**Welding positioner for the repair depots**

**Who needs it and why**
- Our depots rebuild booms, chassis frames and buckets. Welders now turn them with a crane and weld much of the seam overhead.
- We want a floor-standing positioner that lifts, tilts and turns the work, so that each seam lies flat at a good height.
- We build it ourselves, 40 a year, and our own fitters look after it.

**Work and motion**
- Payload 2,500 kg, its centre up to 150 mm off the turning axis and 150 mm off the table's face.
- Level table at 1,050 mm or lower for loading.
- Work 3 m across turns upright without touching floor or machine.
- Any tilt from level to upright; a change of height must not disturb it.
- Full lift and full tilt in 70 s each.
- Endless rotation, from 0.15 rpm or slower up to 1 rpm.
- Clamping face at least 1 m across, for our M20 clamping bolts.

**Site**
- Indoors, with spatter and grinding dust.
- 400 V three-phase supply, 16 A.
- Welding return 600 A at 35% duty.
- Concrete floor that takes anchors.
- All that stands on the floor, controls included, fits 2.3 m by 2.7 m with doors shut.
- No more than 2,000 kg, for our depot cranes.

**Safety**
- The load stays put if power or a supply line fails.
- Lift and tilt move only while a button is held; emergency stop within reach.

**Making and cost**
- Works cost: €30,000 at most.
- Our trade is steel fabrication. There is no money for patterns or dies, and one gantry mill does all large faces, so its hours are scarce.

The designer's answer:

**What 2.5 tonnes asks of each axis**

The payload weighs 24.5 kN. I allow an estimated 690 kg for head, ring and table.

**1. Swing the table up on arms.** With a fixed tilt pivot and a table centre 340 mm from it, 3 m work needs the pivot at 1,160 mm or higher. The level face, 355 mm above the pivot, is then at 1,515 mm, too high for loading. A carriage on a mast would do, but needs machined guideways for nearly half a metre of travel, and gantry hours are scarce. Two welded arms need only bored pivots.

The arms are 1,480 mm long, pivot 250 mm above the floor and swing from 13° to 56°. The level table runs from 938 to 1,832 mm. Fully raised and upright, its axis is at 1,817 mm and its face stands 33 mm in front of the guards. With 1,400 mm arms the face would lie 12 mm behind their front, and wide work would strike them.

**2. Hold the tilt with a parallelogram.** A tilt cylinder between arms and head would let the table turn 43° over a full lift, and would sit in the spatter. Instead two links join the head to a rocker on the arms' own pivot. While the rocker stands still, the table keeps its attitude.

The rocker is 400 mm long. The price is a poor angle at the corners of travel: fully raised and upright, the links work at 400 × sin 22° = 150 mm. The moment of about 14 kN m then puts 93 kN into the pair. The torque tube also comes within 19 mm of the arm plates, so tilt ends at 90°.

**3. Lift and tilt with oil.** The lift needs 24.5 kN × 1.44 m = 35 kN m for the payload and about 48 kN m with the machine's own parts. At the lowest lever of 320 mm that is 150 kN. Screw jacks of that force would wear in grinding dust; sealed cylinders are bought ready.

- **Lift:** two cylinders of 100 mm bore give 0.9 × 12 N/mm² × 15,708 mm² × 0.32 m = 54 kN m at 120 bar.
- **Tilt:** raising the far side of a level table takes 24.5 × 0.49 = 12 kN m, about 14 with head and table. A 110/60 cylinder pulls 17 kN m at its shortest lever, 238 mm.
- **Holding:** a load-holding valve sits on each barrel, so a burst hose can't drop the work. All three valves are double: the tilt's load reverses between level and upright, and one type serves all.
- **Pump:** the lift takes at most 15,708 mm² × 525 mm × 0.01745 rad/s = 8.6 l/min. An 8 cc pump at 1,440 rpm gives 11.5. At the 130 bar relief that is 2.5 kW of oil power, from a 4 kW motor. An inverter runs it only as fast as the moving axis needs.

**4. Turn the table on a large ring.** Upright, the off-centre load asks 24.5 kN × 0.15 m = 3,680 N m. The ring's friction adds an estimated 370 N m. A slewing ring with 143 internal teeth and a 15-tooth pinion cuts the sum to about 440 N m at a size 90 worm gearbox rated 470. A ring of 80 teeth would ask some 790 N m and a larger box. Through its spacer, the 1,016 mm ring also supports the 25 mm table to within 132 mm of its sides.

The 50:1 worm locks at rest and serves as the brake. An orbital oil motor uses the oil that is already there.

**5. Keep dirt and current out of the ring.** The radial slots end at 296 mm radius, inside a sheet hoop that fences off the teeth; the corner slots lie outside the ring. Dirt leaves through a cut-out in the deck. A sprung bronze brush on a copper disc carries the welding return, which would otherwise cross the balls.

**6. One pin size.** All fourteen pins are 50 mm, of case-hardened 16MnCr5 in bronze bushes. At the relief a lift cylinder pushes 102 kN: 102,000 / (2 × 30 × 50) = 34 N/mm² on its bushes. Collared bosses bring the supports close to the eye, so the pin sees 51 kN × 37.5 mm = 1.9 kN m, or 156 N/mm². Flags stop the pins from turning and carry grease nipples.

**7. Box arms with an open pocket.** Each arm is two 20 mm S355 plates, 190 mm apart, with 8 mm webs. The belly is open where the cylinder enters, so 15 mm doublers thicken the plates there. With the load off to one side, an arm carries 21 kN and bends with 20 kN m at the lift pin: about 75 N/mm² in the two plates alone, with the boss holes taken out. With the table level, the links' reaction also pulls along the arm and adds an estimated 20.

**8. Anchor it, don't ballast it.** Lowered and upright, the payload hangs 582 mm beyond the toes, a tipping moment of 14.3 kN m. Even if the machine's own weight balances half of that, ballast 2 m behind the toes weighs some 365 kg, and takes the machine past 2,000 kg with no margin against tipping. Five M20 anchors do the job: even with the machine's own weight left out, the three at the rear, 2 m behind the toes, share 14.3 / 2 = 7 kN, less than one of them holds in sound concrete. Tank and cabinet stand on bearers that reach the rear anchors.

**9. Keep the control post under wide work.** Level work wider than 1.5 m reaches over the control post. A post 1,100 mm high would keep such work from being loaded below about 1.1 m, and the work could come down on a hand at the buttons. So the post ends at 797 mm, 141 mm under the face of the lowest table.

The pendant lifts out of its cradle, and 3.8 m of spare cable hangs in a coil on the post's hook. A welder 2 m to the side of the table's axis stands half a metre clear of 3 m work. That takes 1.5 m of cable along the floor from behind the post and 1.1 m up to the hand, 2.6 m of the 5.3 m there.

**How it is made at 40 a year**

- Base, arms, rocker, links and head: sawn sections and profile-cut plate, MAG-welded. No patterns or dies.
- Pivots: turned bosses and cut lugs welded in, then bored in line, so welding distortion doesn't reach the bearings.
- Deck: ring seat, pilot and gearbox bore milled in one set-up after welding.
- Table: milled from the back only, plus its slots, 22 mm wide for M20. The spacer ring is the third gantry job.
- Tank and cabinet: folded sheet. The tank rim is thick enough for blind threads.
- Bought: cylinders, valves, ring, gearbox, motors, pump and switchgear.

**Assembly and service**

1. Weld, bore and paint the frames; press in the bushes.
2. On the bench, fit ring, gearmotor, earth brush and spacer to the head.
3. Fit the valve bank and pin the cylinders to the base.
4. Crane in arms and rocker; pin them and the rods.
5. Fit limit switches, head and links, then lay the table on its pilot and screw it down.
6. Add cover, guards, tank and cabinet. Set up the control post.
7. Run hoses and cables. Two hoses and the weld return go up the inner side of the left arm in three clamps. Hang the pendant's spare cable on its hook. Fill, bleed and test.

The gearmotor leaves downwards with its pinion, since its 130 mm spigot hole is wider than the teeth. The brush also comes out from below.

**Check against the brief**

| Target | Verdict |
|---|---|
| 2,500 kg, 150/150 mm off centre | Lift and tilt met by calculation: 54 against 48 kN m and 17 against 14. Rotation not shown: 3,900 against 3,680 N m hangs on the ring's estimated friction |
| Loading height 1,050 mm | Met by geometry: 938 mm, for 3 m work too, which lies 141 mm above the control post |
| 3 m work upright | Clear as drawn, fully raised: 317 mm above the floor, 33 mm from the guards. Not yet shown in practice, since play, sag and the limit switches' setting take from the 33 mm: 1° too much tilt costs 20 mm at the work's lower edge. Their sum has to be worked out, the switches set to it, and the clearance tested under load |
| Level to upright, tilt kept | Met: 0 to 90° |
| 70 s | Met by pump flow: 43 s lift, 60 s tilt |
| 0.15 to 1 rpm | Endless, 0.13 to 1 rpm by design; smooth slow running to be tested |
| Clamping face, M20 | Met: 1,200 mm against 1 m, with slots of 22 mm |
| 600 A at 35% | To be tested for heating |
| Spatter and dust | To be tested |
| 16 A supply | Met: the overload breaker holds the pump's drive to 10 A, and the 24 V supply adds less than 1 A |
| Floor space | Met: about 2.04 by 2.38 m of the 2.3 by 2.7 m allowed |
| 2,000 kg | Met by estimate: 1,650 kg |
| Load holds; held buttons; stop | Provided; to be tested. Only rotation can run on |
| €30,000 | Not costed, so open until purchase prices and shop hours are added up; served by cut-and-weld frames, one pin size, three gantry jobs and catalogue hydraulics |

**Weak spots still open**

- Rotation has only 6% in hand. The ring's friction must be measured under full load before release; above some 620 N m a larger gearbox is needed.
- At stall the pinion's load, about 13 kN, briefly passes the gearbox bearings' 12 kN. The crossport relief must come down from 100 to about 84 bar, which holds the pinion to 470 N m and 11 kN.

**Overload high up**

- The relief limits overload only near the bottom of the lift; higher up the cylinders' lever grows. Too heavy a load can be taken on there and bears harder on the cylinders as it comes down, so before release the machine must sense the load at every height, and block lift and tilt when it is too heavy. This need is missed. The pressure in both lift cylinders and the angle of the arms together give the load. The sensors, the safety controller that compares them and its limits, with the cylinders' friction allowed for, have still to be worked out and tried.

The model that follows has no load sensing.

design.py (build123d, millimetres) builds the pieces and their assembly, and ends with product, the parts list, where each made piece names the folder of its shop programs. Its other words: bodies: what moves as one, the first standing still; joins: how the copies of a body hold; joints: a tree, each at 0 in the pose drawn; loops: pins that close a linkage; couples: gears, screws, belts and cables; springs: their two ends; cables: drawn only; order: each copy with the way it comes from, and how far; show: about six seconds of the product at work; stands: false if it is held, hung or bolted down; mounted: what a wall, door or bench holds; carries: the load of its use; yearly: how many are made in a year; spec: the ratings, loads, sizes and flows of such a product; drives: what moves each axis; tools: tool points with their payload; unit: two parts of one bought reducer or screw; tolerances: datums, sizes and fits that matter, by piece. Part 1 of 4:

FILE: design.py
"""Three-axis hydraulic welding positioner for 2,500 kg: it lifts, tilts and turns the work."""

import math

from build123d import *


# x runs across the machine, y rearwards. Points in the plane of motion are (y, z).
SIDES = (-1, 1)

PIVOT = (1150, 250)  # arms and rocker swing about it
ARM = 1480  # pivot to head pin; the links are as long
ROCKER = 400  # pivot to link pin, and head pin to link pin
ROCKER_RISE = 12  # the rocker's angle with the table level
TABLE_BACK, TABLE_FACE = 340, 355  # the table's centre from the head pin
LIFT, LIFT_LOW, LIFT_HIGH = 49, 13, 56  # arms above level, as far as the cylinders go
TILT, TILT_LOW, TILT_HIGH = 56, 0, 90  # table from level; past upright the links close on the raised arms
SPIN = 45
PAYLOAD, OFF_CENTRE = 2500, 150  # kg, and its centre from the axis and from the face

# Pins and bushes: one size at all pivots
BORE = 50  # H7
PIN_D = BORE - 0.06
BUSH_D, BUSH_L, BUSH_PRESS = 60, 30, 0.08
BUSH_BORE = BORE + 0.06  # it closes to size when the bush is pressed in
BUSH_FLANGE_D, BUSH_FLANGE = 76, 3
BUSH_GROOVE_AT, BUSH_GROOVE_W, BUSH_GROOVE_D = 14, 4, 52  # grease groove
END_PLAY = 1
LEAD_IN = 1
PIN_LEAD_IN = 2
BOSS_D, BOSS_COLLAR_D, HUB_L = 80, 90, 148
BOSS_HOLE = BOSS_D + 1
GREASE_WAY, DEEP_GREASE_WAY, GREASE_CROSS = 5, 8, 4
FLAG_T, FLAG_R, FLAG_TAIL, FLAG_TAIL_R, FLAG_PITCH = 8, 32, 58, 14, 30
FLAG_TAP, NIPPLE_TAP = 16, 9  # depth of the threads in a pin's ends
PLATE = 20  # arm, rocker and head plates
WEB = 8

# Across the machine, from its middle
ARM_X, ARM_W = 325, 230
FORK_W = 150  # over the two plates of rocker and head
ARM_GAP = ARM_W - 2 * PLATE
FORK_GAP = FORK_W - 2 * PLATE
THRUST = BUSH_FLANGE + END_PLAY
BOSS_COLLAR = (ARM_GAP - HUB_L) / 2 - THRUST
LINK_EYE_L = FORK_GAP - 2 * THRUST
LONG_PIN = ARM_W + 2 * THRUST + 2 * PLATE
ARM_IN, FORK_IN = ARM_X - ARM_W / 2, ARM_X - FORK_W / 2

# Base
BEAM_H, BEAM_W, BEAM_T = 140, 60, 8
BASE_X, BASE_L = 442, 1450  # backs of the side beams, and their length
CROSS_Y = (BEAM_T, 985, 1250)  # backs of the cross beams
RAIL_X = 90
RAIL_L = CROSS_Y[1] - CROSS_Y[0]
TUBE, TUBE_T, TUBE_R = 80, 6, 10
TUBE_Z = BEAM_T + TUBE / 2
LOW_TUBE_Y, LOW_TUBE_L = 300, BASE_X - RAIL_X - BEAM_T
TOE_L, TOE_IN = 215, 120
ANCHOR_HOLE = 22  # M20 floor anchors
WEB_H = BEAM_H - 2 * BEAM_T - 1  # what is welded in between a beam's flanges
PAD_KNEE_Y, PAD_FLAT, PAD_RAMP, PAD_SLANT, PAD_BEND_R = 900, 345, 270, 8.5, 20  # a side pad boxes its beam, and runs out onto the web
CORNER_HOLE, CORNER_HOLE_DOWN = 20, 25  # for a shackle
LIFT_FOOT, LIFT_LUG_T = (130, 85), 15
RAIL_SLOT = (120, 60)  # the way in for a lift cylinder's pin and the key
RAIL_SLOTS = [(LIFT_FOOT[1] - BEAM_H / 2, RAIL_L / 2 + s * (RAIL_L / 2 + CROSS_Y[0] - LIFT_FOOT[0] - FLAG_TAIL / 2)) for s in SIDES]
TILT_FOOT, TILT_LUG_T, TILT_LUG_R, TILT_LUG_END = (60, 302), 25, 50, 300
PIVOT_LUG_R = 85
RAIL_GUSSET = 120  # leads the inner pivot lug's pull into the rail
OUTRIGGER_Y, STUB_L = 1250, 220
TANK_BEARER_L, CABINET_BEARER_L = 420, 760
CAP_T = 5
ANCHOR_PAD_L = 140
SHELF_L, SHELF_Y = 340, 770

# Arms: x runs from the pivot to the head, y toward the belly
ARM_R = 62
KNEE_AT, KNEE_DEPTH, KNEE_R = 560, 170, 300
LIFT_EYE = (525, 25)
BACK_FROM, BACK_TO = 400, 1130
POCKET_FROM, POCKET_TO = 455, 885
DOUBLER_T, DOUBLER_FROM, DOUBLER_TO, DOUBLER_INSET = 15, 462, 850, 12
BELLY_FROM, BELLY_TO = 200, 1400
RECESS = 4  # the webs lie this far inside the side plates' edges
VENT = 8
TIE_D, TIE_T, TIE_AT = 100, 8, (160, 20)
CLAMP_AT, CLAMP_DROP, CLAMP, CLAMP_PLATE_T = (380, 750, 1120), 20, (30, 100, 27), 10  # hose clamps on the left arm

# Rocker: x runs from the pivot to the link pin
FORK_R = 62
CAM = (50, 0, 105)  # the lobe that the tilt limit switches read
TORQUE_TUBE_D, TORQUE_TUBE_T, TORQUE_TUBE_AT = 140, 10, (280, -50)
TILT_EYE, EAR_R, EAR_ROOT_R = (313, 227), 55, 95
ROCKER_WEB_L = 170

# Links and their cover
LINK_H, LINK_W, LINK_T, LINK_R = 100, 80, 6, 12
LINK_SHORT = 50  # the tube ends this far from each pin
CHEEK_R, CHEEK_L, CHEEK_TIP = 70, 300, 42
COVER_T, COVER_FROM, COVER_TO = 3, 170, 1150
COVER_NOTCH = ((240, COVER_FROM), (95, 330), (45, 520), (45, 600))  # room for the tilt cylinder
COVER_SCREWS = (380, 740, 1100)

# Table
TABLE, TABLE_D, TABLE_T = 1200, 1400, 25
SLOT_W, SLOT_FROM, SLOT_TO = 22, 85, 296  # for M20 bolts
SLOT_END_W, SLOT_END_L, SLOT_END_R = 42, 50, 9
CORNER_SLOT_AT, CORNER_SLOT_L = 540, 345
TABLE_SCREWS, TABLE_CIRCLE = 10, 905
SUNK_HEAD, COUNTERSINK = 33.6, 38  # ISO 10642 M16, sunk below the face
TABLE_SCREW_L = 40

# The table's underside and the spacer ring
SEAT_CUT, LAND_W = 2, 38  # the seats of spacer and earth disc, and the lands for the clamping bolts, are milled so deep and left bare
SPACER_D, SPACER_BORE, SPACER_H = 936, 830, 24
PILOT_D, PILOT_H, PILOT_PLAY = 882, 3, 0.2  # it centres the spacer in the ring, and the table on the spacer
PILOT_RECESS, SEAT_MARGIN = PILOT_H + 1, 4
SPACER_SCREWS, SPACER_SCREW_L, SPACER_SINK, SPACER_TAP = 30, 30, (20, 13), 22  # M12, in blind threads that end above the ball track
FIXTURE_HOLE, FIXTURE_CIRCLE = 8.5, 856
TABLE_SEAT = TABLE_FACE - TABLE_T + SEAT_CUT

# Slewing ring and its drive
RING_D, RING_RACE, RING_H, RING_STEP, RING_BALL = 1016, 944, 56, 10, 20
RING_SCREWS, RING_CIRCLE, RING_BORE = 20, 990, 945
MODULE, RING_TEETH, PINION_TEETH, BACKLASH = 6, 143, 15, 0.5
SHIFT = 0.3 * MODULE  # both profiles lie this far outwards, so that the pinion is not undercut
PINION_W, PINION_BORE, KEY_W, KEY_TOP, KEYWAY_R = 50, 35, 10, 20.8, 0.6  # DIN 6885 key 10 x 8
PINION_ANGLE = -99
PINION_CAP_D, PINION_CAP_T = 55, 6
GEAR_CENTRES = MODULE * (RING_TEETH - PINION_TEETH) / 2
WORM_RATIO, WORM_CENTRES, WORM_DROP = 50, 90, 126
GEARBOX_FLANGE_D, GEARBOX_FLANGE, GEARBOX_CIRCLE, GEARBOX_HALF = 200, 12, 165, 103
GEARBOX_SPIGOT = 130  # wider than the pinion, so that the drive comes out downwards in one piece
FENCE_D, FENCE_H, FENCE_T = 626, 65, 3  # the pinion guard: a wall between the table's slots and the teeth
LIP_T, LIP_GRIP, LIP_PRESS = 2, 10, 0.3
OIL_MOTOR_D, OIL_MOTOR_L, OIL_MOTOR_PITCH = 62, 115, 80

# Head: y runs rearwards from the head pin, z toward the table
DECK, DECK_T, DECK_CORNERS = 1040, 25, (170, 245)
RING_SEAT_D, RING_SEAT_CUT, RING_PLAY = 1022, 3, 0.15  # milled after welding, flat within 0.15; its inner edge centres the ring
RING_SEAT = TABLE_SEAT - SPACER_H - RING_H
DECK_TOP = RING_SEAT + RING_SEAT_CUT
DECK_UNDER = DECK_TOP - DECK_T
WINDOW, WINDOW_AT = (300, 150), 190
CHUTE_X, CHUTE_Y, CHUTE_R = (-25, 125), -236, 306  # what falls through the slots leaves here when the table tilts
PLUG_AT = (0, 412)  # the teeth are greased through it
HEAD_PLATE_FROM, HEAD_PLATE_TO = -90, 730
RIB_H, RIB_T, RIB_AT = 80, 15, (425, 705)

# Rotary earth for 600 A
EARTH_DISC_D, EARTH_DISC_T, EARTH_CIRCLE, EARTH_TAP = 110, 12, 80, (15, 17.5)
EARTH_SEAT_D = EARTH_DISC_D + 2
BRUSH_D, BRUSH_PLAY, BRUSH_L, BRUSH_STEM_D, BRUSH_STEM_L, BRUSH_TAP = 40, 0.2, 50, 24, 75, 20
BRUSH_FLATS, BRUSH_FLATS_L, HOLDER_SLOT, HOLDER_SLOT_R = 18, 45, (18.4, 25), 4  # the flats slide in the slot, and keep the brush from turning
HOLDER_D, HOLDER_FLANGE_D, HOLDER_FLANGE, HOLDER_CIRCLE = 60, 110, 12, 86
HOLDER_UP, HOLDER_DOWN, HOLDER_FLOOR, BRUSH_TRAVEL = 76, 20, 10, 10  # from the deck's underside: the brush is changed from below
SPRING_D, SPRING_WIRE, SPRING_FREE, SPRING_COILS, SPRING_POCKET = 34, 4, 68, 6, 35.5
BRUSH_TOP = TABLE_SEAT - EARTH_DISC_T
SPRING_SEAT = DECK_UNDER - HOLDER_DOWN + HOLDER_FLOOR
SPRING_FITTED = BRUSH_TOP - BRUSH_L - SPRING_SEAT
HOLDER_LEDGE = BRUSH_TOP - BRUSH_L - BRUSH_TRAVEL - DECK_UNDER
WELD_CABLE = 20  # 120 mm2
LUG_ANGLE, CLIP_AT, CLIP_W, CLIP_T, CLIP_REACH, CLIP_TAP = 215, 190, 15, 2.5, 20, (12, 16)  # a clip on the deck takes the cable's pull

# Cylinders: tube, bore, rod, barrel's length from its pin
LIFT_CYLINDER = (115, 100, 56, 517)
TILT_CYLINDER = (127, 110, 60, 765)
CYLINDER_EYE_D, BARREL_FROM, CYLINDER_BASE, PISTON_L, GLAND_L = 80, 34, 54, 50, 50
LIFT_EYES = (FORK_W - 2 * (LIFT_LUG_T + THRUST), HUB_L)  # lengths of the bushed cross tubes, at the barrel and at the rod
TILT_EYES = (ARM_W - 2 * (TILT_LUG_T + THRUST), LINK_EYE_L)
STROKE_SPARE = 5  # from where a limit switch stops the piston to its own end stop
STOP_TUBE_T = 10  # a sleeve behind the tilt cylinder's gland ends its stroke; the oil passes inside it
VALVE_AT, VALVE_PAD, VALVE = 340, 8, (90, 44, 64)  # load-holding valves
HOSE, PORT_L = 16, 30
PRESSURE, WORKING_PRESSURE, TILT_PUSH, EFFICIENCY = 130, 120, 70, 0.9  # bar: main relief, below its opening, and the tilt's port relief
LIFT_PULL, HOLDING_PRESSURE, PILOT_RATIO = 50, 170, 4.5  # bar: the lift's lowering relief, and the holding valves' setting; their pilot ratio

# Limit switches on an arc round the pivot
SWITCH_R, SWITCH_D, SWITCH_L, SWITCH_GAP = 125, 18, 85, 3.5  # end play moves the gap by 2 each way
TILT_SWITCHES, LIFT_SWITCHES = (42, 68), (94, 137)
SWITCH_SETTING = 4  # degrees each way, in a slot
BRACKET_R, BRACKET_SCREW_R, BRACKET_SCREWS = (50, 148), 66, (58, 118)

# Guards
GUARD_X, GUARD_H, GUARD_TUBE, GUARD_WALL, GUARD_R = 555, 564, 40, 3, 6
GUARD_FOOT, GUARD_FOOT_T = (130, 80), 8
GUARD_SCREW_X, GUARD_SCREW_Y = 478, (30, 62)
GUSSET_H, GUSSET_T = 275, 5
MESH_T, MESH_OUT, MESH_LONG, MESH_SHORT, MESH_STRAND = 2, 14, 44, 26, 4.5
SIGN, SIGN_T, SIGN_AT = (800, 255), 2, (-264, 78)
SIGN_PITCH = (17 * MESH_LONG, 8 * MESH_SHORT)
STRIP_W, STRIP_T = 30, 6
GUARD_Z = BEAM_H + GUARD_FOOT_T + GUARD_H / 2

# Power pack
TANK, TANK_WALL, TANK_H, TANK_X = (400, 450), 3, 262, 860
TANK_FLOOR_T, TANK_LIP = 5, 40
TANK_SCREWS = ((-222, -185), (-222, 245), (155, 245))
RIM_W, RIM_T, LID_T = 35, 20, 10
RIM_SCREWS_IN, RIM_TAP = 13, (12, 15)  # blind threads, outside the gasket
GASKET_W, GASKET_T, GASKET_FITTED = 11, 2, 1.6  # a washer at each screw sets the squeeze
MOTOR_AT, BREATHER_AT, RELIEF_AT, FILTER_AT = (55, 25), (140, 165), (-5, -155), (-122, 120)
SIGHT_AT, DRAIN_AT = (-60, 190), (60, 22)
RELIEF_PORTS, RELIEF_WAYS = (-14, 18), (28, 14)  # from the pump and back to the tank, and the lid's holes that they pass
INLET_L, DOWN_PIPE_D, DOWN_PIPE_L = 14, 12, 200
THERMOSTAT_AT, THERMOSTAT_H = (-145, -60), 55
MOTOR_FLANGE_D, MOTOR_FLANGE, MOTOR_CIRCLE, MOTOR_SPIGOT = 250, 13, 215, 180  # IEC 112 B5
MOTOR_D, MOTOR_L, MOTOR_NECK, MOTOR_SHAFT_D, MOTOR_SHAFT_L = 222, 365, 55, 28, 60
TERMINAL_BOX, TERMINAL_BOX_AT = (60, 105, 105), (-135, 0, 125)
BELL_FLANGE, BELL_L, BELL_D = 40, 125, 186
PUMP, PUMP_PITCH, PUMP_SHAFT_D = (88, 100, 95), (71.5, 96), 18
FILTER_D, FILTER_PITCH, RELIEF_PITCH, BREATHER_D = 66, 90, 56, 24
TANK_Y = OUTRIGGER_Y + TANK[1] / 2
TANK_Z = BEAM_T + TUBE
LID_TOP = TANK_FLOOR_T + TANK_H + RIM_T + GASKET_FITTED + LID_T

# Valve bank and junction box, on the shelf between the rails
BANK, BANK_AT, BANK_FOOT_PITCH = (80, 220, 70), (-30, 35), 244
FLOW_VALVE = (-10, 80, 80)
STATIONS, PORT_Z = (-80, -30, 20), (22, 50)  # tilt, lift, rotation: ISO 4401-03 faces
FACE_HOLES, FACE_TAP, SOLENOID_H = ((-20.25, -15.5), (-20.25, 15.5), (20.25, -16.25), (20.25, 16.25)), 12, 52  # M5, ISO 4401-03
STATION_HOLES = [(x, station + y) for station in STATIONS for x, y in FACE_HOLES]
LOWERING_RELIEF_Y, LOWERING_RELIEF_AF, LOWERING_RELIEF_L = -62, 22, 24  # the head of its cartridge, beside the lift's ports
KNOB_STEM = 12  # M10
JUNCTION, JUNCTION_AT, JUNCTION_PITCH = (130, 56, 50), (0, -135), 152

# Cabinet: x runs forwards, y up, z from the back to the door
CABINET, CABINET_T, CABINET_RETURN = (420, 550, 185), 1.5, 20
CABINET_AT = (-570, 1810, 430)
CABINET_BOLTS = (320, 440)
STAND, STAND_WALL = 30, 3
DOOR_H, DOOR_GAP = 18, 2
DOOR_SEAL, DOOR_SEAL_IN = (12, 25), 5  # foam, squeezed by a quarter
HINGE_Y, HINGE_D, HINGE_L, HINGE_BACK = (-190, 190), 11, 30, 4
GLANDS = ((-105, 160), (-150, 130), (-150, 75), (-195, 120), (-195, 65), (-235, 125))
GLAND_D, GLAND_HOLE, CONTROL_D, CONTROL_HOLE = 20, 20.4, 22, 22.4
SHELL_SCREW_AT = (245, 20)
ISOLATOR_AT, LOCK_AT = (-70, 160), (-168, 80)
LAMP_AT, KEY_AT, RESET_AT = (-125, -15), (-20, -15), (80, -15)
PANEL, PANEL_T, DIN_RAIL_L, DIN_RAIL_Y = (356, 480), 3, 300, (165, 5, -150)
INVERTER, INVERTER_X, INVERTER_FOOT_T, INVERTER_PITCH = (140, 150, 135), -64, 1.5, 168
AIR_WAYS, AIR_HOLE, GRILLE, GRILLE_T, GRILLE_DEEP, FAN_L = ((-180, 95), (180, 95)), 92, 110, 5, 12, 25  # in the rear wall, for the inverter's 100 W
STAND_TOP = CABINET_AT[2] + CABINET[1] / 2 + 10

# Control post
POST_AT, POST_TURN = (-805, 190), -10
POST_FOOT, POST_FOOT_T, POST, POST_WALL, POST_H, POST_SLANT = 300, 12, 50, 3, 661, 17  # with the pendant it ends under the lowest table
POST_ANCHORS = (240, 240)  # M10 floor anchors
HOOK, HOOK_T, HOOK_AT = (90, 30, 35), 3, 500  # the pendant's spare cable hangs on it
COIL_R, COIL_PITCH, COIL_FROM = 130, 14, -104
CRADLE, CRADLE_T, CRADLE_AT = (94, 310, 58), 2, 75
CRADLE_TONGUE, CRADLE_TONGUE_R = (76, 60), 10  # the floor runs on under the emergency stop
PENDANT, PENDANT_HEAD = (84, 350, 62), (100, 60)

NUT = {6: (10, 5.2), 8: (13, 6.8), 12: (18, 10.8)}  # ISO 4032: across flats, height
HEX_HEAD = {6: (10, 4), 8: (13, 5.3), 10: (16, 6.4), 12: (18, 7.5)}  # ISO 4017
CLINCH_HOLE = 8.7  # self-clinching nut M6
CLEAR = {6: 6.6, 8: 9, 10: 11, 12: 13.5, 16: 17.5}
UP = (Align.CENTER, Align.CENTER, Align.MIN)
DOWN = (Align.CENTER, Align.CENTER, Align.MAX)


# Geometry


def polar(radius, angle, centre=(0, 0)):
    return centre[0] + radius * math.cos(math.radians(angle)), centre[1] + radius * math.sin(math.radians(angle))


def turned(point, angle, centre=(0, 0)):
    return polar(point[1], angle + 90, polar(point[0], angle, centre))


def heading(a, b):
    return math.degrees(math.atan2(b[1] - a[1], b[0] - a[0]))


def tangent(a, b):
    """The outer tangent from circle a to circle b, each (x, y, r): its two ends, and the angle of its outward normal."""
    normal = heading(a, b) - math.degrees(math.acos((a[2] - b[2]) / math.dist(a[:2], b[:2])))
    return polar(a[2], normal, a), polar(b[2], normal, b), normal


def belt(*rounds):
    """The outline of a belt drawn taut round circles (x, y, r), listed anticlockwise; r = 0 is a corner."""
    following = rounds[1:] + rounds[:1]
    runs = [tangent(a, b) for a, b in zip(rounds, following)]
    with BuildSketch() as outline:
        with BuildLine():
            for (start, end, normal), (_, _, onward), (x, y, r) in zip(runs, runs[1:] + runs[:1], following):
                Line(start, end)
                if r:
                    CenterArc((x, y), r, normal, (onward - normal) % 360)
        make_face()
    return outline.sketch


def involute(teeth, inner, outer, thinner=0):
    """A flank of 20 degrees between two radii, as (radius, angle from the tooth's middle)."""
    pitch, pressure = MODULE * teeth / 2, math.radians(20)
    at_base = (math.pi * MODULE / 2 + 2 * SHIFT * math.tan(pressure) - thinner) / (2 * pitch) + math.tan(pressure) - pressure
    radii = [inner + (outer - inner) * (k / 6) ** 1.5 for k in range(7)]
    return [(r, math.degrees(at_base - math.tan(roll) + roll)) for r in radii for roll in [math.acos(pitch * math.cos(pressure) / r)]]


def hobbed_root(teeth, thinner):
    """The fillet that the hob's rounded tip leaves, from the root up to the flank."""
    pitch, tip, points = MODULE * teeth / 2, 0.2 * MODULE, []
    depth = 1.25 * MODULE - tip - SHIFT
    land = math.pi * MODULE / 4 + thinner / 2 - (depth + SHIFT) * math.tan(math.radians(20)) - tip / math.cos(math.radians(20))
    for normal in map(math.radians, (90, 65, 45, 32, 25, 20)):
        rolled = depth / math.tan(normal)
        across, up = rolled + tip * math.cos(normal), pitch - depth - tip * math.sin(normal)
        points.append((math.hypot(across, up), 180 / teeth - math.degrees((land - rolled) / pitch + math.atan2(across, up))))
    return points


def gear_outline(teeth, *curves):
    """Teeth whose flank is these curves from root to tip; the first tooth lies on +x."""
    (inner, at_root), (outer, at_tip), step = curves[0][0], curves[-1][-1], 360 / teeth
    with BuildSketch() as outline:
        with BuildLine():
            for k in range(teeth):
                for curve in curves:
                    for way in SIDES:
                        Spline(*[polar(r, k * step + way * angle) for r, angle in curve])
                CenterArc((0, 0), outer, k * step - at_tip, 2 * at_tip)
                CenterArc((0, 0), inner, k * step + at_root, step - 2 * at_root)
        make_face()
    return outline.sketch


def lift_length(lift):
    return math.dist(LIFT_FOOT, turned(LIFT_EYE, 180 - lift, PIVOT))


def tilt_length(tilt):
    return math.dist(TILT_FOOT, turned(TILT_EYE, tilt + ROCKER_RISE, PIVOT))


HEAD_PIN = polar(ARM, 180 - LIFT, PIVOT)
ROCKER_PIN = polar(ROCKER, TILT + ROCKER_RISE, PIVOT)
LINK_PIN = polar(ROCKER, TILT + ROCKER_RISE, HEAD_PIN)
LIFT_PIN = turned(LIFT_EYE, 180 - LIFT, PIVOT)
TILT_PIN = turned(TILT_EYE, TILT + ROCKER_RISE, PIVOT)
LIFT_CLOSED, LIFT_OPEN = round(lift_length(LIFT_LOW)) - STROKE_SPARE, round(lift_length(LIFT_HIGH)) + STROKE_SPARE
TILT_CLOSED, TILT_OPEN = round(tilt_length(TILT_HIGH)) - STROKE_SPARE, round(tilt_length(TILT_LOW)) + STROKE_SPARE
STOP_TUBE_L = TILT_CYLINDER[3] - CYLINDER_BASE - PISTON_L - GLAND_L - (TILT_OPEN - TILT_CLOSED)
LINK_PIN_IN_HEAD = polar(ROCKER, ROCKER_RISE)
PINION_AT = polar(GEAR_CENTRES, PINION_ANGLE)
EAR_AIM = heading(TILT_EYE, TORQUE_TUBE_AT)
TILT_FLAG_AIM = -70

ARM_ROUNDS = ((0, 0, ARM_R), (ARM, 0, ARM_R), (KNEE_AT, KNEE_DEPTH - KNEE_R, KNEE_R))


def belly(x):
    """Where the outer face of an arm's belly plates lies at x."""
    start, end, normal = tangent(*ARM_ROUNDS[1:]) if x > KNEE_AT else tangent(ARM_ROUNDS[2], ARM_ROUNDS[0])
    return x, start[1] + (x - start[0]) * (end[1] - start[1]) / (end[0] - start[0]) - RECESS / math.sin(math.radians(normal))


def bulkhead_height(x):
    """From the back plate to the belly plate, for a bulkhead whose faces lie at x and x + WEB."""
    return round(min(belly(x)[1], belly(x + WEB)[1]) + ARM_R - RECESS - 2 * WEB - 0.7, 1)


BULKHEADS = (POCKET_FROM - 2 * WEB, POCKET_TO + WEB, BACK_TO - 2 * WEB)
RING_HOLES = [polar(RING_CIRCLE / 2, 360 * (k + 0.5) / RING_SCREWS) for k in range(RING_SCREWS)]
TABLE_HOLES = [polar(TABLE_CIRCLE / 2, 90 + 360 * k / TABLE_SCREWS) for k in range(TABLE_SCREWS)]
SPACER_HOLES = [polar(TABLE_CIRCLE / 2, 90 + 360 * (k + 0.5) / SPACER_SCREWS) for k in range(SPACER_SCREWS)]
FIXTURE_HOLES = [polar(FIXTURE_CIRCLE / 2, 90 + 360 * k / TABLE_SCREWS) for k in range(TABLE_SCREWS)]
GEARBOX_HOLES = [polar(GEARBOX_CIRCLE / 2, 45 + 90 * k) for k in range(4)]
EARTH_HOLES = [polar(EARTH_CIRCLE / 2, 45 + 90 * k) for k in range(4)]
HOLDER_HOLES = [polar(HOLDER_CIRCLE / 2, 20 + 120 * k) for k in range(3)]
CLIP_HOLE = turned((CLIP_AT, CLIP_REACH), LUG_ANGLE)
MOTOR_HOLES = [polar(MOTOR_CIRCLE / 2, 45 + 90 * k) for k in range(4)]
BRACKET_HOLES = [polar(BRACKET_SCREW_R, angle) for angle in BRACKET_SCREWS]
FLAG_HOLES = [(0, -FLAG_PITCH / 2), (0, FLAG_PITCH / 2), (FLAG_TAIL, 0)]
LID_HOLES = [(i * (TANK[0] / 2 - RIM_SCREWS_IN), j * (TANK[1] / 2 - RIM_SCREWS_IN)) for i, row in ((-1, (-1, -0.4, 0.4, 1)), (0, SIDES), (1, (-1, -0.4, 0.4, 1))) for j in row]
RELIEF_HOLES = [(RELIEF_AT[0] + s * RELIEF_PITCH / 2, RELIEF_AT[1]) for s in SIDES]
RELIEF_INLET, RELIEF_OUTLET = [(RELIEF_AT[0], RELIEF_AT[1] + y) for y in RELIEF_PORTS]
FILTER_HOLES = [(FILTER_AT[0], FILTER_AT[1] + s * FILTER_PITCH / 2) for s in SIDES]
SHELF_HOLES = [(BANK_AT[0], BANK_AT[1] + s * BANK_FOOT_PITCH / 2) for s in SIDES] + [(JUNCTION_AT[0] + s * JUNCTION_PITCH / 2, JUNCTION_AT[1]) for s in SIDES]
DOOR_HOLES = [(-x, y) for x, y in (ISOLATOR_AT, LAMP_AT, KEY_AT, RESET_AT, LOCK_AT)]
DIN_HOLES = [(s * (DIN_RAIL_L / 2 - 10), y) for y in DIN_RAIL_Y for s in SIDES]
INVERTER_HOLES = [(INVERTER_X, DIN_RAIL_Y[1] + s * INVERTER_PITCH / 2) for s in SIDES]
CLINCHED = DIN_HOLES + INVERTER_HOLES
PIVOT_LUG_HOLES = [(0, -FLAG_TAIL), *BRACKET_HOLES]
# M8 threads in the bored plates: one for the flag, and a second for the boring fixture
TILT_LUG_HOLES = [polar(FLAG_TAIL, TILT_FLAG_AIM), (150, -135)]
ROCKER_HOLES = [(ROCKER - FLAG_TAIL, 0), (160, 0)]
EAR_HOLES = [polar(along, EAR_AIM, TILT_EYE) for along in (FLAG_TAIL, 160)]
HEAD_PLATE_HOLES = [polar(FLAG_TAIL, 90, LINK_PIN_IN_HEAD), (200, 140)]
GUARD_HOLES = [y for near in GUARD_SCREW_Y for y in (near, BASE_L - near)]


def grid(pitch):
    return [(i * pitch[0] / 2, j * pitch[1] / 2) for i in SIDES for j in SIDES]


def holes(d, *points):
    """Through holes along z, in the piece that is being built."""
    with Locations(*points):
        Cylinder(d / 2, 1000, mode=Mode.SUBTRACT)


def bored(d, point, t):
    """A bore with a lead-in at its upper mouth, in the plate that is being built."""
    with Locations((*point, t)):
        Cylinder(d / 2, t, align=DOWN, mode=Mode.SUBTRACT)
        Cone(d / 2, d / 2 + LEAD_IN, LEAD_IN, align=DOWN, mode=Mode.SUBTRACT)


# Stock shapes: sections run along z from 0, plates lie on z = 0


def channel(length):
    with BuildPart() as beam:
        with BuildSketch():
            Rectangle(BEAM_H, BEAM_W, align=(Align.CENTER, Align.MIN))
            with Locations((0, BEAM_T)):
                Rectangle(BEAM_H - 2 * BEAM_T, BEAM_W, align=(Align.CENTER, Align.MIN), mode=Mode.SUBTRACT)
        extrude(amount=length)
    return beam.part


def box_tube(w, h, wall, radius, length, start=0, end=0):
    """A hollow section; start and end are mitres, which lengthen its +x side at the end and shorten it at the start."""
    with BuildPart() as tube:
        with BuildSketch(Plane.XY.offset(-w)):
            RectangleRounded(w, h, radius)
            RectangleRounded(w - 2 * wall, h - 2 * wall, radius - wall, mode=Mode.SUBTRACT)
        extrude(amount=length + 2 * w)
        split(bisect_by=Plane.XY.rotated((0, -start, 0)), keep=Keep.TOP)
        split(bisect_by=Plane(origin=(0, 0, length), z_dir=Plane.XY.rotated((0, -end, 0)).z_dir), keep=Keep.BOTTOM)
    return tube.part


def round_tube(d, wall, length):
    with BuildPart() as tube:
        with BuildSketch():
            Circle(d / 2)
            Circle(d / 2 - wall, mode=Mode.SUBTRACT)
        extrude(amount=length)
    return tube.part


def flat(w, h, t, radius=0):
    with BuildPart() as plate:
        with BuildSketch():
            RectangleRounded(w, h, radius) if radius else Rectangle(w, h)
        extrude(amount=t)
    return plate.part


def revolved(*profile):
    """A round piece about z from its half section, (diameter, z) at each corner."""
    with BuildPart() as piece:
        with BuildSketch(Plane.XZ):
            Polygon(*[(d / 2, z) for d, z in profile], align=None)
        revolve(axis=Axis.Z)
    return piece.part


def hexagon(across_flats, z0, z1):
    with BuildPart() as piece:
        with BuildSketch(Plane.XY.offset(z0)):
            RegularPolygon(across_flats / 2, 6, major_radius=False)
        extrude(amount=z1 - z0)
    return piece.part


def fold_section(w, h, t):
    """The U of a sheet folded at both edges, with an inside radius of one thickness."""
    with BuildSketch() as section:
        RectangleRounded(w, 2 * h, 2 * t, align=(Align.CENTER, Align.MIN))
        with Locations((0, t)):
            RectangleRounded(w - 2 * t, 2 * h, t, align=(Align.CENTER, Align.MIN), mode=Mode.SUBTRACT)
        Rectangle(w, h, align=(Align.CENTER, Align.MIN), mode=Mode.INTERSECT)
    return section.sketch


# Base


def make_side_beam():
    with BuildPart() as beam:
        add(channel(BASE_L))
        with Locations(*[Location((BEAM_H / 2, GUARD_SCREW_X - BASE_X, z), (0, 90, 0)) for z in GUARD_HOLES]):
            Cylinder(4, 4 * BEAM_T, mode=Mode.SUBTRACT)
    return beam.part


def make_cross_beam():
    return channel(2 * BASE_X)


def make_rail():
    with BuildPart() as rail:
        add(channel(RAIL_L))
        with BuildSketch(Plane.XZ):
            with Locations(*RAIL_SLOTS):
                SlotOverall(*RAIL_SLOT, rotation=90)
        extrude(amount=-BEAM_T, mode=Mode.SUBTRACT)
    return rail.part


def make_rail_gusset():
    with BuildPart() as gusset:
        with BuildSketch():
            Polygon((0, 0), (0, -RAIL_GUSSET), (BEAM_T, -RAIL_GUSSET), (RAIL_GUSSET, -BEAM_T), (RAIL_GUSSET, 0), align=None)
        extrude(amount=BEAM_T)
    return gusset.part


def make_low_tube():
    return box_tube(TUBE, TUBE, TUBE_T, TUBE_R, LOW_TUBE_L)


def make_toe():
    with BuildPart() as toe:
        with BuildSketch():
            Polygon((0, 0), (0, BEAM_T - BEAM_W), (-TOE_IN, BEAM_T - BEAM_W), (-4, -TOE_L), (BEAM_W, -TOE_L), (BEAM_W, 0), align=None)
        extrude(amount=BEAM_T)
        holes(ANCHOR_HOLE, (BEAM_W / 2 + 5, 45 - TOE_L))
    return toe.part


def make_toe_rib():
    with BuildPart() as rib:
        with BuildSketch():
            Polygon((0, BEAM_T), (0, BEAM_H), (-BEAM_W, BEAM_H), (10 - TOE_L, 2 * BEAM_T), (10 - TOE_L, BEAM_T), align=None)
        extrude(amount=BEAM_T)
    return rib.part


def make_corner_rib():
    with BuildPart() as rib:
        add(flat(BEAM_W - BEAM_T, WEB_H, WEB))
        holes(CORNER_HOLE, (0, -CORNER_HOLE_DOWN))
    return rib.part


def make_side_pad():
    """Its outer face lies on z = 0, and its ramp rises from x = 0."""
    tip, knee = polar(PAD_RAMP, PAD_SLANT), (-WEB * math.tan(math.radians(PAD_SLANT / 2)), WEB)
    with BuildPart() as pad:
        with BuildSketch(Plane.XZ) as section:
            Polygon((-PAD_FLAT, 0), (0, 0), tip, polar(WEB, PAD_SLANT + 90, tip), knee, (-PAD_FLAT, WEB), align=None)
            for corner, radius in (((0, 0), PAD_BEND_R + WEB), (knee, PAD_BEND_R)):
                fillet(section.vertices().sort_by_distance((*corner, 0))[0], radius)
        extrude(amount=WEB_H / 2, both=True)
    return pad.part


def make_lift_lug():
    front, rear, low, top = CROSS_Y[0] - LIFT_FOOT[0], LOW_TUBE_Y - LIFT_FOOT[0], BEAM_T - LIFT_FOOT[1], BEAM_H - LIFT_FOOT[1]
    with BuildPart() as lug:
        with BuildSketch():
            Polygon((front, low), (rear, low), (rear, low + TUBE), (rear - 60, top), (front, top), align=None)
        extrude(amount=LIFT_LUG_T)
        bored(BORE, (0, 0), LIFT_LUG_T)
        holes(8, (FLAG_TAIL, 0))
    return lug.part


def make_tilt_lug():
    foot = BEAM_H - TILT_FOOT[1]
    with BuildPart() as lug:
        extrude(belt((-TILT_LUG_R, foot, 0), (TILT_LUG_END - TILT_FOOT[0], foot, 0), (0, 0, TILT_LUG_R)), amount=TILT_LUG_T)
        bored(BORE, (0, 0), TILT_LUG_T)
        holes(8, *TILT_LUG_HOLES)
    return lug.part


def make_pivot_lug():
    front, rear, foot = CROSS_Y[1] + 5 - PIVOT[0], CROSS_Y[2] - 5 - PIVOT[0], BEAM_H - PIVOT[1]
    with BuildPart() as lug:
        extrude(belt((front, foot, 0), (rear, foot, 0), (0, 0, PIVOT_LUG_R)), amount=PLATE)
        bored(BORE, (0, 0), PLATE)
        holes(8, *PIVOT_LUG_HOLES)
    return lug.part


OUTRIGGER_L = TANK_X + TANK[0] / 2 - BASE_X - BEAM_T - CAP_T
TANK_BEARER_X = [TANK_X + x for x, _ in TANK_SCREWS[1:]]
OUTRIGGER_TAP, TANK_BEARER_TAP = TANK_BEARER_X[0] - BASE_X - BEAM_T, TANK_Y + TANK_SCREWS[1][1] - OUTRIGGER_Y - TUBE
UPRIGHT_L, UPRIGHT_HOLES = STAND_TOP - STAND - TANK_Z, [CABINET_AT[2] + s * CABINET_BOLTS[1] / 2 - TANK_Z for s in SIDES]


def tap_top(z):
    """An M6 thread in the +x wall of a base tube."""
    with Locations(Location((TUBE / 2, 0, z), (0, 90, 0))):
        Cylinder(3, 4 * TUBE_T, mode=Mode.SUBTRACT)


def make_outrigger():
    with BuildPart() as tube:
        add(box_tube(TUBE, TUBE, TUBE_T, TUBE_R, OUTRIGGER_L))
        tap_top(OUTRIGGER_TAP)
    return tube.part


def make_stub():
    return box_tube(TUBE, TUBE, TUBE_T, TUBE_R, STUB_L - TUBE / 2, end=-45)


def make_tank_bearer():
    with BuildPart() as tube:
        add(box_tube(TUBE, TUBE, TUBE_T, TUBE_R, TANK_BEARER_L))
        tap_top(TANK_BEARER_TAP)
    return tube.part


def make_cabinet_bearer():
    return box_tube(TUBE, TUBE, TUBE_T, TUBE_R, CABINET_BEARER_L - TUBE / 2, end=-45)


def make_end_cap():
    return flat(TUBE - TUBE_T, TUBE - TUBE_T, CAP_T, TUBE_R)


def make_nose_cap():
    return flat(round((TUBE - TUBE_T) * math.sqrt(2)), TUBE - TUBE_T, CAP_T, TUBE_R)


def make_anchor_pad():
    with BuildPart() as pad:
        add(flat(TUBE, ANCHOR_PAD_L, BEAM_T, 8))
        holes(ANCHOR_HOLE, (0, ANCHOR_PAD_L / 2 - 35))
    return pad.part


def make_valve_shelf():
    with BuildPart() as shelf:
        add(flat(2 * (RAIL_X + BEAM_W / 2), SHELF_L, WEB, 8))
        holes(8, *SHELF_HOLES)
    return shelf.part


def make_stand_upright():
    with BuildPart() as upright:
        Box(STAND, STAND, UPRIGHT_L, align=UP)
        with Locations(*[Location((0, 0, z), (0, 90, 0)) for z in UPRIGHT_HOLES]):
            Cylinder(CLEAR[8] / 2, 2 * STAND, mode=Mode.SUBTRACT)
    return upright.part


def make_stand_rail():
    return box_tube(STAND, STAND, STAND_WALL, 2 * STAND_WALL, CABINET[0])


# Pins, bushes and bosses


def pin(length, cross_at, way=GREASE_WAY, both_ends=False):
    """The flag is screwed to the end at z = 0; grease comes out of the cross hole."""
    with BuildPart() as piece:
        Cylinder(PIN_D / 2, length, align=DOWN)
        chamfer(piece.edges().filter_by(GeomType.CIRCLE), PIN_LEAD_IN)
        with Locations(*FLAG_HOLES[:2]):
            Cylinder(4, FLAG_TAP, align=DOWN, mode=Mode.SUBTRACT)
            Cylinder(3.4, FLAG_TAP + 5, align=DOWN, mode=Mode.SUBTRACT)
        for end in [Location()] + [Location((0, 0, -length), (180, 0, 0))] * both_ends:
            with Locations(end):
                Cylinder(way / 2, cross_at + 2, align=DOWN, mode=Mode.SUBTRACT)
                with Locations(Location((0, 0, -cross_at), (0, 90, 0))):
                    Cylinder(GREASE_CROSS / 2, PIN_D, align=UP, mode=Mode.SUBTRACT)
        if both_ends:
            with Locations((0, 0, -length)):
                Cylinder(3, NIPPLE_TAP, align=UP, mode=Mode.SUBTRACT)
    return piece.part


GREASE_AT = PLATE + THRUST + BUSH_GROOVE_AT
GREASE_BETWEEN = PLATE + THRUST + BUSH_L + GREASE_CROSS / 2  # into the room between an eye's two bushes


def make_long_pin():
    return pin(LONG_PIN, GREASE_AT, both_ends=True)


def make_middle_pin():
    return pin(ARM_W, GREASE_BETWEEN + BOSS_COLLAR, DEEP_GREASE_WAY)


def make_short_pin():
    return pin(FORK_W, GREASE_BETWEEN)


def make_flag():
    with BuildPart() as flag:
        extrude(belt((0, 0, FLAG_R), (FLAG_TAIL, 0, FLAG_TAIL_R)), amount=FLAG_T)
        holes(CLEAR[8], *FLAG_HOLES)
        holes(6, (0, 0))
    return flag.part


def make_bush():
    outside, near, far = BUSH_D + BUSH_PRESS, BUSH_GROOVE_W / 2 - BUSH_GROOVE_AT, -BUSH_GROOVE_W / 2 - BUSH_GROOVE_AT
    return revolved((BUSH_BORE + 2 * LEAD_IN, BUSH_FLANGE), (BUSH_FLANGE_D, BUSH_FLANGE), (BUSH_FLANGE_D, 0), (outside, 0), (outside, LEAD_IN - BUSH_L),
                    (outside - 2 * LEAD_IN, -BUSH_L), (BUSH_BORE + 2 * LEAD_IN, -BUSH_L), (BUSH_BORE, LEAD_IN - BUSH_L), (BUSH_BORE, far), (BUSH_GROOVE_D, far),
                    (BUSH_GROOVE_D, near), (BUSH_BORE, near), (BUSH_BORE, BUSH_FLANGE - LEAD_IN))


def sleeve(bore, length, collar_from, collar_to):
    """A boss that is welded into plates against its collar, and bored in line afterwards."""
    with BuildPart() as piece:
        Cylinder(BOSS_D / 2, length, align=UP)
        with Locations((0, 0, collar_from)):
            Cylinder(BOSS_COLLAR_D / 2, collar_to - collar_from, align=UP)
        holes(bore, (0, 0))
        ends = piece.edges().filter_by(GeomType.CIRCLE).group_by(Axis.Z)
        chamfer(ends[0] + ends[-1], LEAD_IN)
    return piece.part


def make_pin_boss():
    return sleeve(BORE, PLATE + BOSS_COLLAR, 0, BOSS_COLLAR)


def make_pivot_boss():
    return sleeve(BUSH_D, PLATE + BOSS_COLLAR, 0, BOSS_COLLAR)


def make_hub():
    with BuildPart() as hub:
        add(sleeve(BUSH_D, HUB_L, (HUB_L - FORK_GAP) / 2, (HUB_L + FORK_GAP) / 2))
        with Locations(Location((0, 0, HUB_L / 2), (0, 90, 0))):
            Cylinder(3, BOSS_COLLAR_D, align=UP, mode=Mode.SUBTRACT)
    return hub.part


def make_link_eye():
    return sleeve(BUSH_D, LINK_EYE_L, (LINK_EYE_L - LINK_W) / 2, (LINK_EYE_L + LINK_W) / 2)


# Arms


def arm_plate(*tapped):
    with BuildPart() as plate:
        extrude(belt(*ARM_ROUNDS), amount=PLATE)
        holes(BOSS_HOLE, (0, 0), LIFT_EYE, (ARM, 0))
        if tapped:
            holes(8, *tapped)
    return plate.part


def make_outer_arm_plate():
    return arm_plate((LIFT_EYE[0] + FLAG_TAIL, LIFT_EYE[1]), (ARM - FLAG_TAIL, 0))


def make_inner_arm_plate():
    return arm_plate()


def make_clamp_plate():
    with BuildPart() as plate:
        add(flat(*CLAMP[:2], CLAMP_PLATE_T, 3))
        holes(8, (0, 0))
    return plate.part


def make_pocket_doubler():
    """It thickens a side plate round the lift cylinder's pin."""
    with BuildPart() as doubler:
        with BuildSketch() as outline:
            add(belt(*[(x, y, r - DOUBLER_INSET) for x, y, r in ARM_ROUNDS]))
            with Locations((DOUBLER_FROM, 2 * DOUBLER_INSET - ARM_R)):
                Rectangle(DOUBLER_TO - DOUBLER_FROM, 2 * KNEE_DEPTH, align=(Align.MIN, Align.MIN), mode=Mode.INTERSECT)
            chamfer(outline.vertices().group_by(Axis.X)[-1], 25)
        extrude(amount=DOUBLER_T)
        holes(BOSS_COLLAR_D + 1, LIFT_EYE)
    return doubler.part


def make_arm_back():
    return flat(BACK_TO - BACK_FROM, ARM_GAP, WEB)


def make_upper_belly():
    return flat(round(math.dist(belly(POCKET_TO), belly(BELLY_TO))), ARM_GAP, WEB)


def make_lower_belly():
    return flat(round(math.dist(belly(BELLY_FROM), belly(POCKET_FROM))), ARM_GAP, WEB)


def bulkhead(x):
    with BuildPart() as plate:
        add(flat(bulkhead_height(x), ARM_GAP, WEB))
        holes(VENT, (25 - bulkhead_height(x) / 2, 0))  # vent
    return plate.part


def make_pocket_foot():
    return bulkhead(BULKHEADS[0])


def make_pocket_head():
    return bulkhead(BULKHEADS[1])


def make_arm_end():
    return bulkhead(BULKHEADS[2])


def vented_tube(d, wall, length):
    with BuildPart() as tube:
        add(round_tube(d, wall, length))
        with Locations(Location((0, 0, length / 2), (0, 90, 0))):
            Cylinder(VENT / 2, d, align=UP, mode=Mode.SUBTRACT)  # vent
    return tube.part


def make_arm_tie():
    return vented_tube(TIE_D, TIE_T, 2 * ARM_IN)


# Rocker and links

TORQUE_TUBE_SEAT = (*TORQUE_TUBE_AT, 85)


def make_rocker_plate():
    with BuildPart() as plate:
        extrude(belt((0, 0, FORK_R), CAM, TORQUE_TUBE_SEAT, (ROCKER, 0, FORK_R), CAM), amount=PLATE)
        holes(BOSS_HOLE, (0, 0))
        bored(BORE, (ROCKER, 0), PLATE)
        holes(8, *ROCKER_HOLES)
    return plate.part


def make_rocker_web():
    return flat(ROCKER_WEB_L, FORK_GAP, WEB)


def make_torque_tube():
    return vented_tube(TORQUE_TUBE_D, TORQUE_TUBE_T, 2 * FORK_IN)


def make_tilt_ear():
    with BuildPart() as ear:
        extrude(belt((*TORQUE_TUBE_AT, EAR_ROOT_R), (*TILT_EYE, EAR_R)), amount=PLATE)
        holes(TORQUE_TUBE_D + 0.3, TORQUE_TUBE_AT)
        bored(BORE, TILT_EYE, PLATE)
        holes(8, *EAR_HOLES)
    return ear.part


def make_link_tube():
    with BuildPart() as tube:
        add(box_tube(LINK_H, LINK_W, LINK_T, LINK_R, ARM - 2 * LINK_SHORT))
        with Locations(*[Location((LINK_H / 2, 0, x - LINK_SHORT), (0, 90, 0)) for x in COVER_SCREWS]):
            Cylinder(3, 4 * LINK_T, mode=Mode.SUBTRACT)
    return tube.part


def make_link_cheek():
    with BuildPart() as cheek:
        extrude(belt((0, 0, CHEEK_R), (CHEEK_L - 15, 15 - CHEEK_TIP, 15), (CHEEK_L - 15, CHEEK_TIP - 15, 15)), amount=WEB)
        holes(BOSS_HOLE, (0, 0))
    return cheek.part


def make_link_cover():
    edge, inside = ARM_X + LINK_W / 2 - LINK_R, ARM_X - LINK_W / 2 - WEB - 5
    half = [*COVER_NOTCH[::-1], (inside, COVER_FROM), (inside, CHEEK_L + 10), (edge, CHEEK_L + 10), (edge, COVER_TO)]
    with BuildPart() as cover:
        with BuildSketch() as outline:
            Polygon(*half, *[(-x, y) for x, y in half[::-1]], align=None)
            fillet(outline.vertices(), 8)
        extrude(amount=COVER_T)
        holes(CLEAR[6] + 1.4, *[(s * ARM_X, y) for s in SIDES for y in COVER_SCREWS])
    return cover.part


# Head and table


def deck_outline():
    with BuildSketch() as chute:
        Circle(CHUTE_R)
        with Locations((CHUTE_X[0], CHUTE_Y)):
            Rectangle(CHUTE_X[1] - CHUTE_X[0], CHUTE_R, align=(Align.MIN, Align.MAX), mode=Mode.INTERSECT)
        fillet(chute.vertices(), 12)
    with BuildSketch() as outline:
        Rectangle(DECK, DECK)
        for corners, size in zip(outline.vertices().group_by(Axis.Y), DECK_CORNERS):
            chamfer([outline.vertices().sort_by_distance(corner)[0] for corner in corners], size)
        with Locations((0, WINDOW_AT)):
            RectangleRounded(*WINDOW, 40, mode=Mode.SUBTRACT)
        add(chute.sketch, mode=Mode.SUBTRACT)
    return outline.sketch


def make_deck():
    """The plate under the slewing ring, about the table's axis."""
    pilot, floor = RING_BORE - RING_PLAY, DECK_T - RING_SEAT_CUT
    with BuildPart() as deck:
        extrude(deck_outline(), amount=DECK_T)
        add(revolved((pilot, floor), (RING_SEAT_D, floor), (RING_SEAT_D, DECK_T), (pilot - 2 * LEAD_IN, DECK_T), (pilot, DECK_T - LEAD_IN)), mode=Mode.SUBTRACT)
        holes(HOLDER_D + 2, (0, 0))
        holes(GEARBOX_SPIGOT, PINION_AT)
        holes(GLAND_D, PLUG_AT)
        holes(12, *RING_HOLES)
        holes(8, *HOLDER_HOLES)
        holes(10, *[(PINION_AT[0] + x, PINION_AT[1] + y) for x, y in GEARBOX_HOLES])
        with Locations(CLIP_HOLE):
            Cylinder(3, CLIP_TAP[0], align=UP, mode=Mode.SUBTRACT)
            Cylinder(2.5, CLIP_TAP[1], align=UP, mode=Mode.SUBTRACT)
    return deck.part


def make_head_plate():
    with BuildPart() as plate:
        extrude(belt((0, 0, FORK_R), (*LINK_PIN_IN_HEAD, FORK_R), (HEAD_PLATE_TO, DECK_UNDER - RIB_H, 0), (HEAD_PLATE_TO, DECK_UNDER, 0), (HEAD_PLATE_FROM, DECK_UNDER, 0)), amount=PLATE)
        holes(BOSS_HOLE, (0, 0))
        bored(BORE, LINK_PIN_IN_HEAD, PLATE)
        holes(8, *HEAD_PLATE_HOLES)
    return plate.part


def make_head_rib():
    return flat(2 * FORK_IN, RIB_H, RIB_T)


def make_table():
    with BuildPart() as table:
        with BuildSketch():
            Rectangle(TABLE, TABLE)
            Circle(TABLE_D / 2, mode=Mode.INTERSECT)
            with PolarLocations((SLOT_FROM + SLOT_TO) / 2, 4):
                SlotOverall(SLOT_TO - SLOT_FROM, SLOT_W, mode=Mode.SUBTRACT)
            with PolarLocations(SLOT_TO - SLOT_END_L / 2, 4):
                RectangleRounded(SLOT_END_L, SLOT_END_W, SLOT_END_R, mode=Mode.SUBTRACT)
            with PolarLocations(CORNER_SLOT_AT, 4, 45):
                SlotOverall(CORNER_SLOT_L, SLOT_W, rotation=90, mode=Mode.SUBTRACT)
        extrude(amount=TABLE_T)
        with Locations(*[(x, y, TABLE_T) for x, y in TABLE_HOLES]):
            CounterSinkHole(CLEAR[16] / 2, COUNTERSINK / 2, counter_sink_angle=90)
        with BuildSketch():
            Circle(EARTH_SEAT_D / 2)
            with PolarLocations(0, 2, angular_range=180):
                Rectangle(2 * SLOT_TO - SLOT_END_L, LAND_W)
        extrude(amount=SEAT_CUT, mode=Mode.SUBTRACT)
        outer, inner, floor = SPACER_D + 2 * SEAT_MARGIN, SPACER_BORE - 2 * SEAT_MARGIN, SEAT_CUT + PILOT_RECESS
        add(revolved((inner, 0), (outer, 0), (outer, SEAT_CUT), (PILOT_D, SEAT_CUT), (PILOT_D, floor), (inner, floor)), mode=Mode.SUBTRACT)
        with Locations(*[(x, y, SEAT_CUT) for x, y in EARTH_HOLES]):
            Cylinder(4, EARTH_TAP[0], align=UP, mode=Mode.SUBTRACT)
            Cylinder(3.4, EARTH_TAP[1], align=UP, mode=Mode.SUBTRACT)
    return table.part


def make_table_spacer():
    """A ring between the slewing ring and the table, which covers the teeth from above. Its lower seat lies on z = 0."""
    pilot, top = PILOT_D - PILOT_PLAY, SPACER_H + PILOT_H
    with BuildPart() as spacer:
        add(revolved((SPACER_BORE, -PILOT_H), (pilot - 2 * LEAD_IN, -PILOT_H), (pilot, LEAD_IN - PILOT_H), (pilot, 0), (SPACER_D, 0), (SPACER_D, SPACER_H),
                     (pilot, SPACER_H), (pilot, top - LEAD_IN), (pilot - 2 * LEAD_IN, top), (SPACER_BORE, top)))
        holes(16, *TABLE_HOLES)
        holes(CLEAR[12], *SPACER_HOLES)
        with Locations(*[(x, y, SPACER_H) for x, y in SPACER_HOLES]):
            Cylinder(SPACER_SINK[0] / 2, SPACER_SINK[1], align=DOWN, mode=Mode.SUBTRACT)
        holes(FIXTURE_HOLE, *FIXTURE_HOLES)  # they hold it on the gantry
    return spacer.part

def make_pinion():
    root = hobbed_root(PINION_TEETH, BACKLASH)
    with BuildPart() as pinion:
        extrude(gear_outline(PINION_TEETH, root, involute(PINION_TEETH, root[-1][0], MODULE * (PINION_TEETH / 2 + 1) + SHIFT, BACKLASH)), amount=PINION_W)
        holes(PINION_BORE, (0, 0))
        chamfer(pinion.edges().filter_by(GeomType.CIRCLE).filter_by(lambda edge: edge.radius < PINION_BORE), LEAD_IN)
        with BuildSketch():
            RectangleRounded(KEY_TOP, KEY_W, KEYWAY_R, align=(Align.MIN, Align.CENTER))
        extrude(amount=PINION_W, mode=Mode.SUBTRACT)
    return pinion.part


def make_pinion_cap():
    with BuildPart() as cap:
        Cylinder(PINION_CAP_D / 2, PINION_CAP_T, align=UP)
        holes(CLEAR[10], (0, 0))
    return cap.part


def make_pinion_guard():
    """A rolled strip that stands on the deck."""
    return round_tube(FENCE_D, FENCE_T, FENCE_H)


def make_guard_lip():
    """It is pushed over the guard's edge at z = 0, and wipes the table."""
    outer, inner, top = FENCE_D, FENCE_D - 2 * FENCE_T, TABLE_FACE - TABLE_T - DECK_TOP - FENCE_H + LIP_PRESS
    return revolved((inner - 2 * LIP_T, -LIP_GRIP), (inner, -LIP_GRIP), (inner, 0), (outer, 0), (outer, -LIP_GRIP), (outer + 2 * LIP_T, -LIP_GRIP), (outer + 2 * LIP_T, LIP_T),
                    (outer, LIP_T), (inner - LIP_T, top), (inner - 3 * LIP_T, top), (inner, LIP_T), (inner - 2 * LIP_T, LIP_T))


def make_earth_disc():
    with BuildPart() as disc:
        Cylinder(EARTH_DISC_D / 2, EARTH_DISC_T, align=UP)
        chamfer(disc.edges().filter_by(GeomType.CIRCLE), LEAD_IN)
        holes(CLEAR[8], *EARTH_HOLES)
    return disc.part


def make_earth_brush():
    """Its face lies at z = 0, and runs in conductive graphite paste; the return cable is bolted to its tail."""
    head, end = BRUSH_D - BRUSH_PLAY, -BRUSH_L - BRUSH_STEM_L
    with BuildPart() as brush:
        add(revolved((0, 0), (head - 2, 0), (head, -1), (head, -BRUSH_L), (BRUSH_STEM_D, -BRUSH_L), (BRUSH_STEM_D, end + 1), (BRUSH_STEM_D - 2, end),
                     (10, end), (10, end + BRUSH_TAP), (8.5, end + BRUSH_TAP), (8.5, end + BRUSH_TAP + 5), (0, end + BRUSH_TAP + 5)))
        with Locations(*[(s * BRUSH_FLATS, 0, end) for s in SIDES]):
            Box(BRUSH_FLATS, BRUSH_STEM_D, BRUSH_FLATS_L, align=UP, mode=Mode.SUBTRACT)
    return brush.part


def make_brush_holder():
    with BuildPart() as holder:
        add(revolved((BRUSH_D + 2, HOLDER_UP), (HOLDER_D - 2, HOLDER_UP), (HOLDER_D, HOLDER_UP - 1), (HOLDER_D, 0), (HOLDER_FLANGE_D, 0), (HOLDER_FLANGE_D, -HOLDER_FLANGE),
                     (HOLDER_D, -HOLDER_FLANGE), (HOLDER_D, 1 - HOLDER_DOWN), (HOLDER_D - 2, -HOLDER_DOWN), (0, -HOLDER_DOWN),
                     (0, HOLDER_FLOOR - HOLDER_DOWN), (SPRING_POCKET, HOLDER_FLOOR - HOLDER_DOWN), (SPRING_POCKET, HOLDER_LEDGE),
                     (BRUSH_D, HOLDER_LEDGE), (BRUSH_D, HOLDER_UP - 1)))
        with BuildSketch(Plane.XY.offset(-HOLDER_DOWN)):
            RectangleRounded(*HOLDER_SLOT, HOLDER_SLOT_R)
        extrude(amount=HOLDER_FLOOR, mode=Mode.SUBTRACT)
        holes(CLEAR[8], *HOLDER_HOLES)
    return holder.part


def make_brush_spring():
    return round_tube(SPRING_D, SPRING_WIRE, SPRING_FITTED)


def make_switch_bracket():
    first, last = TILT_SWITCHES[0] - 14, LIFT_SWITCHES[1] + 14
    ways = [Edge.make_circle(SWITCH_R, start_angle=angle - SWITCH_SETTING, end_angle=angle + SWITCH_SETTING) for angle in TILT_SWITCHES + LIFT_SWITCHES]
    with BuildPart() as bracket:
        with BuildSketch() as outline:
            with BuildLine():
                for radius in BRACKET_R:
                    CenterArc((0, 0), radius, first, last - first)
                for angle in (first, last):
                    Line(*[polar(radius, angle) for radius in BRACKET_R])
            make_face()
            fillet(outline.vertices(), 8)
            for way in ways:
                SlotArc(way, SWITCH_D + 0.6, mode=Mode.SUBTRACT)
        extrude(amount=WEB)
        holes(CLEAR[8], *BRACKET_HOLES)
    return bracket.part


# Guards


def guard_tube(outside):
    return box_tube(GUARD_TUBE, GUARD_TUBE, GUARD_WALL, GUARD_R, outside - GUARD_TUBE, start=45, end=-45)


def make_guard_rail():
    return guard_tube(BASE_L)


def make_guard_post():
    return guard_tube(GUARD_H)


GUARD_OUT = GUARD_X + GUARD_TUBE / 2


def make_guard_foot():
    with BuildPart() as foot:
        add(flat(*GUARD_FOOT, GUARD_FOOT_T, 4))
        holes(CLEAR[8] + 1, *[(GUARD_SCREW_X - GUARD_OUT + GUARD_FOOT[0] / 2, y - GUARD_FOOT[1] / 2) for y in GUARD_SCREW_Y])
    return foot.part


def make_guard_gusset():
    reach = GUARD_FOOT[0] - GUARD_TUBE
    with BuildPart() as gusset:
        with BuildSketch():
            Polygon((0, 0), (0, GUSSET_H), (-5, GUSSET_H), (-reach, 5), (-reach, 0), align=None)
        extrude(amount=GUSSET_T)
    return gusset.part


def make_sign_plate():
    with BuildPart() as sign:
        add(flat(*SIGN, SIGN_T, 5))
        holes(CLEAR[6], *grid(SIGN_PITCH))
    return sign.part


def make_sign_strip():
    with BuildPart() as strip:
        add(flat(STRIP_W, SIGN[1] - 10, STRIP_T, 5))
        holes(6, *[(0, s * SIGN_PITCH[1] / 2) for s in SIDES])
    return strip.part
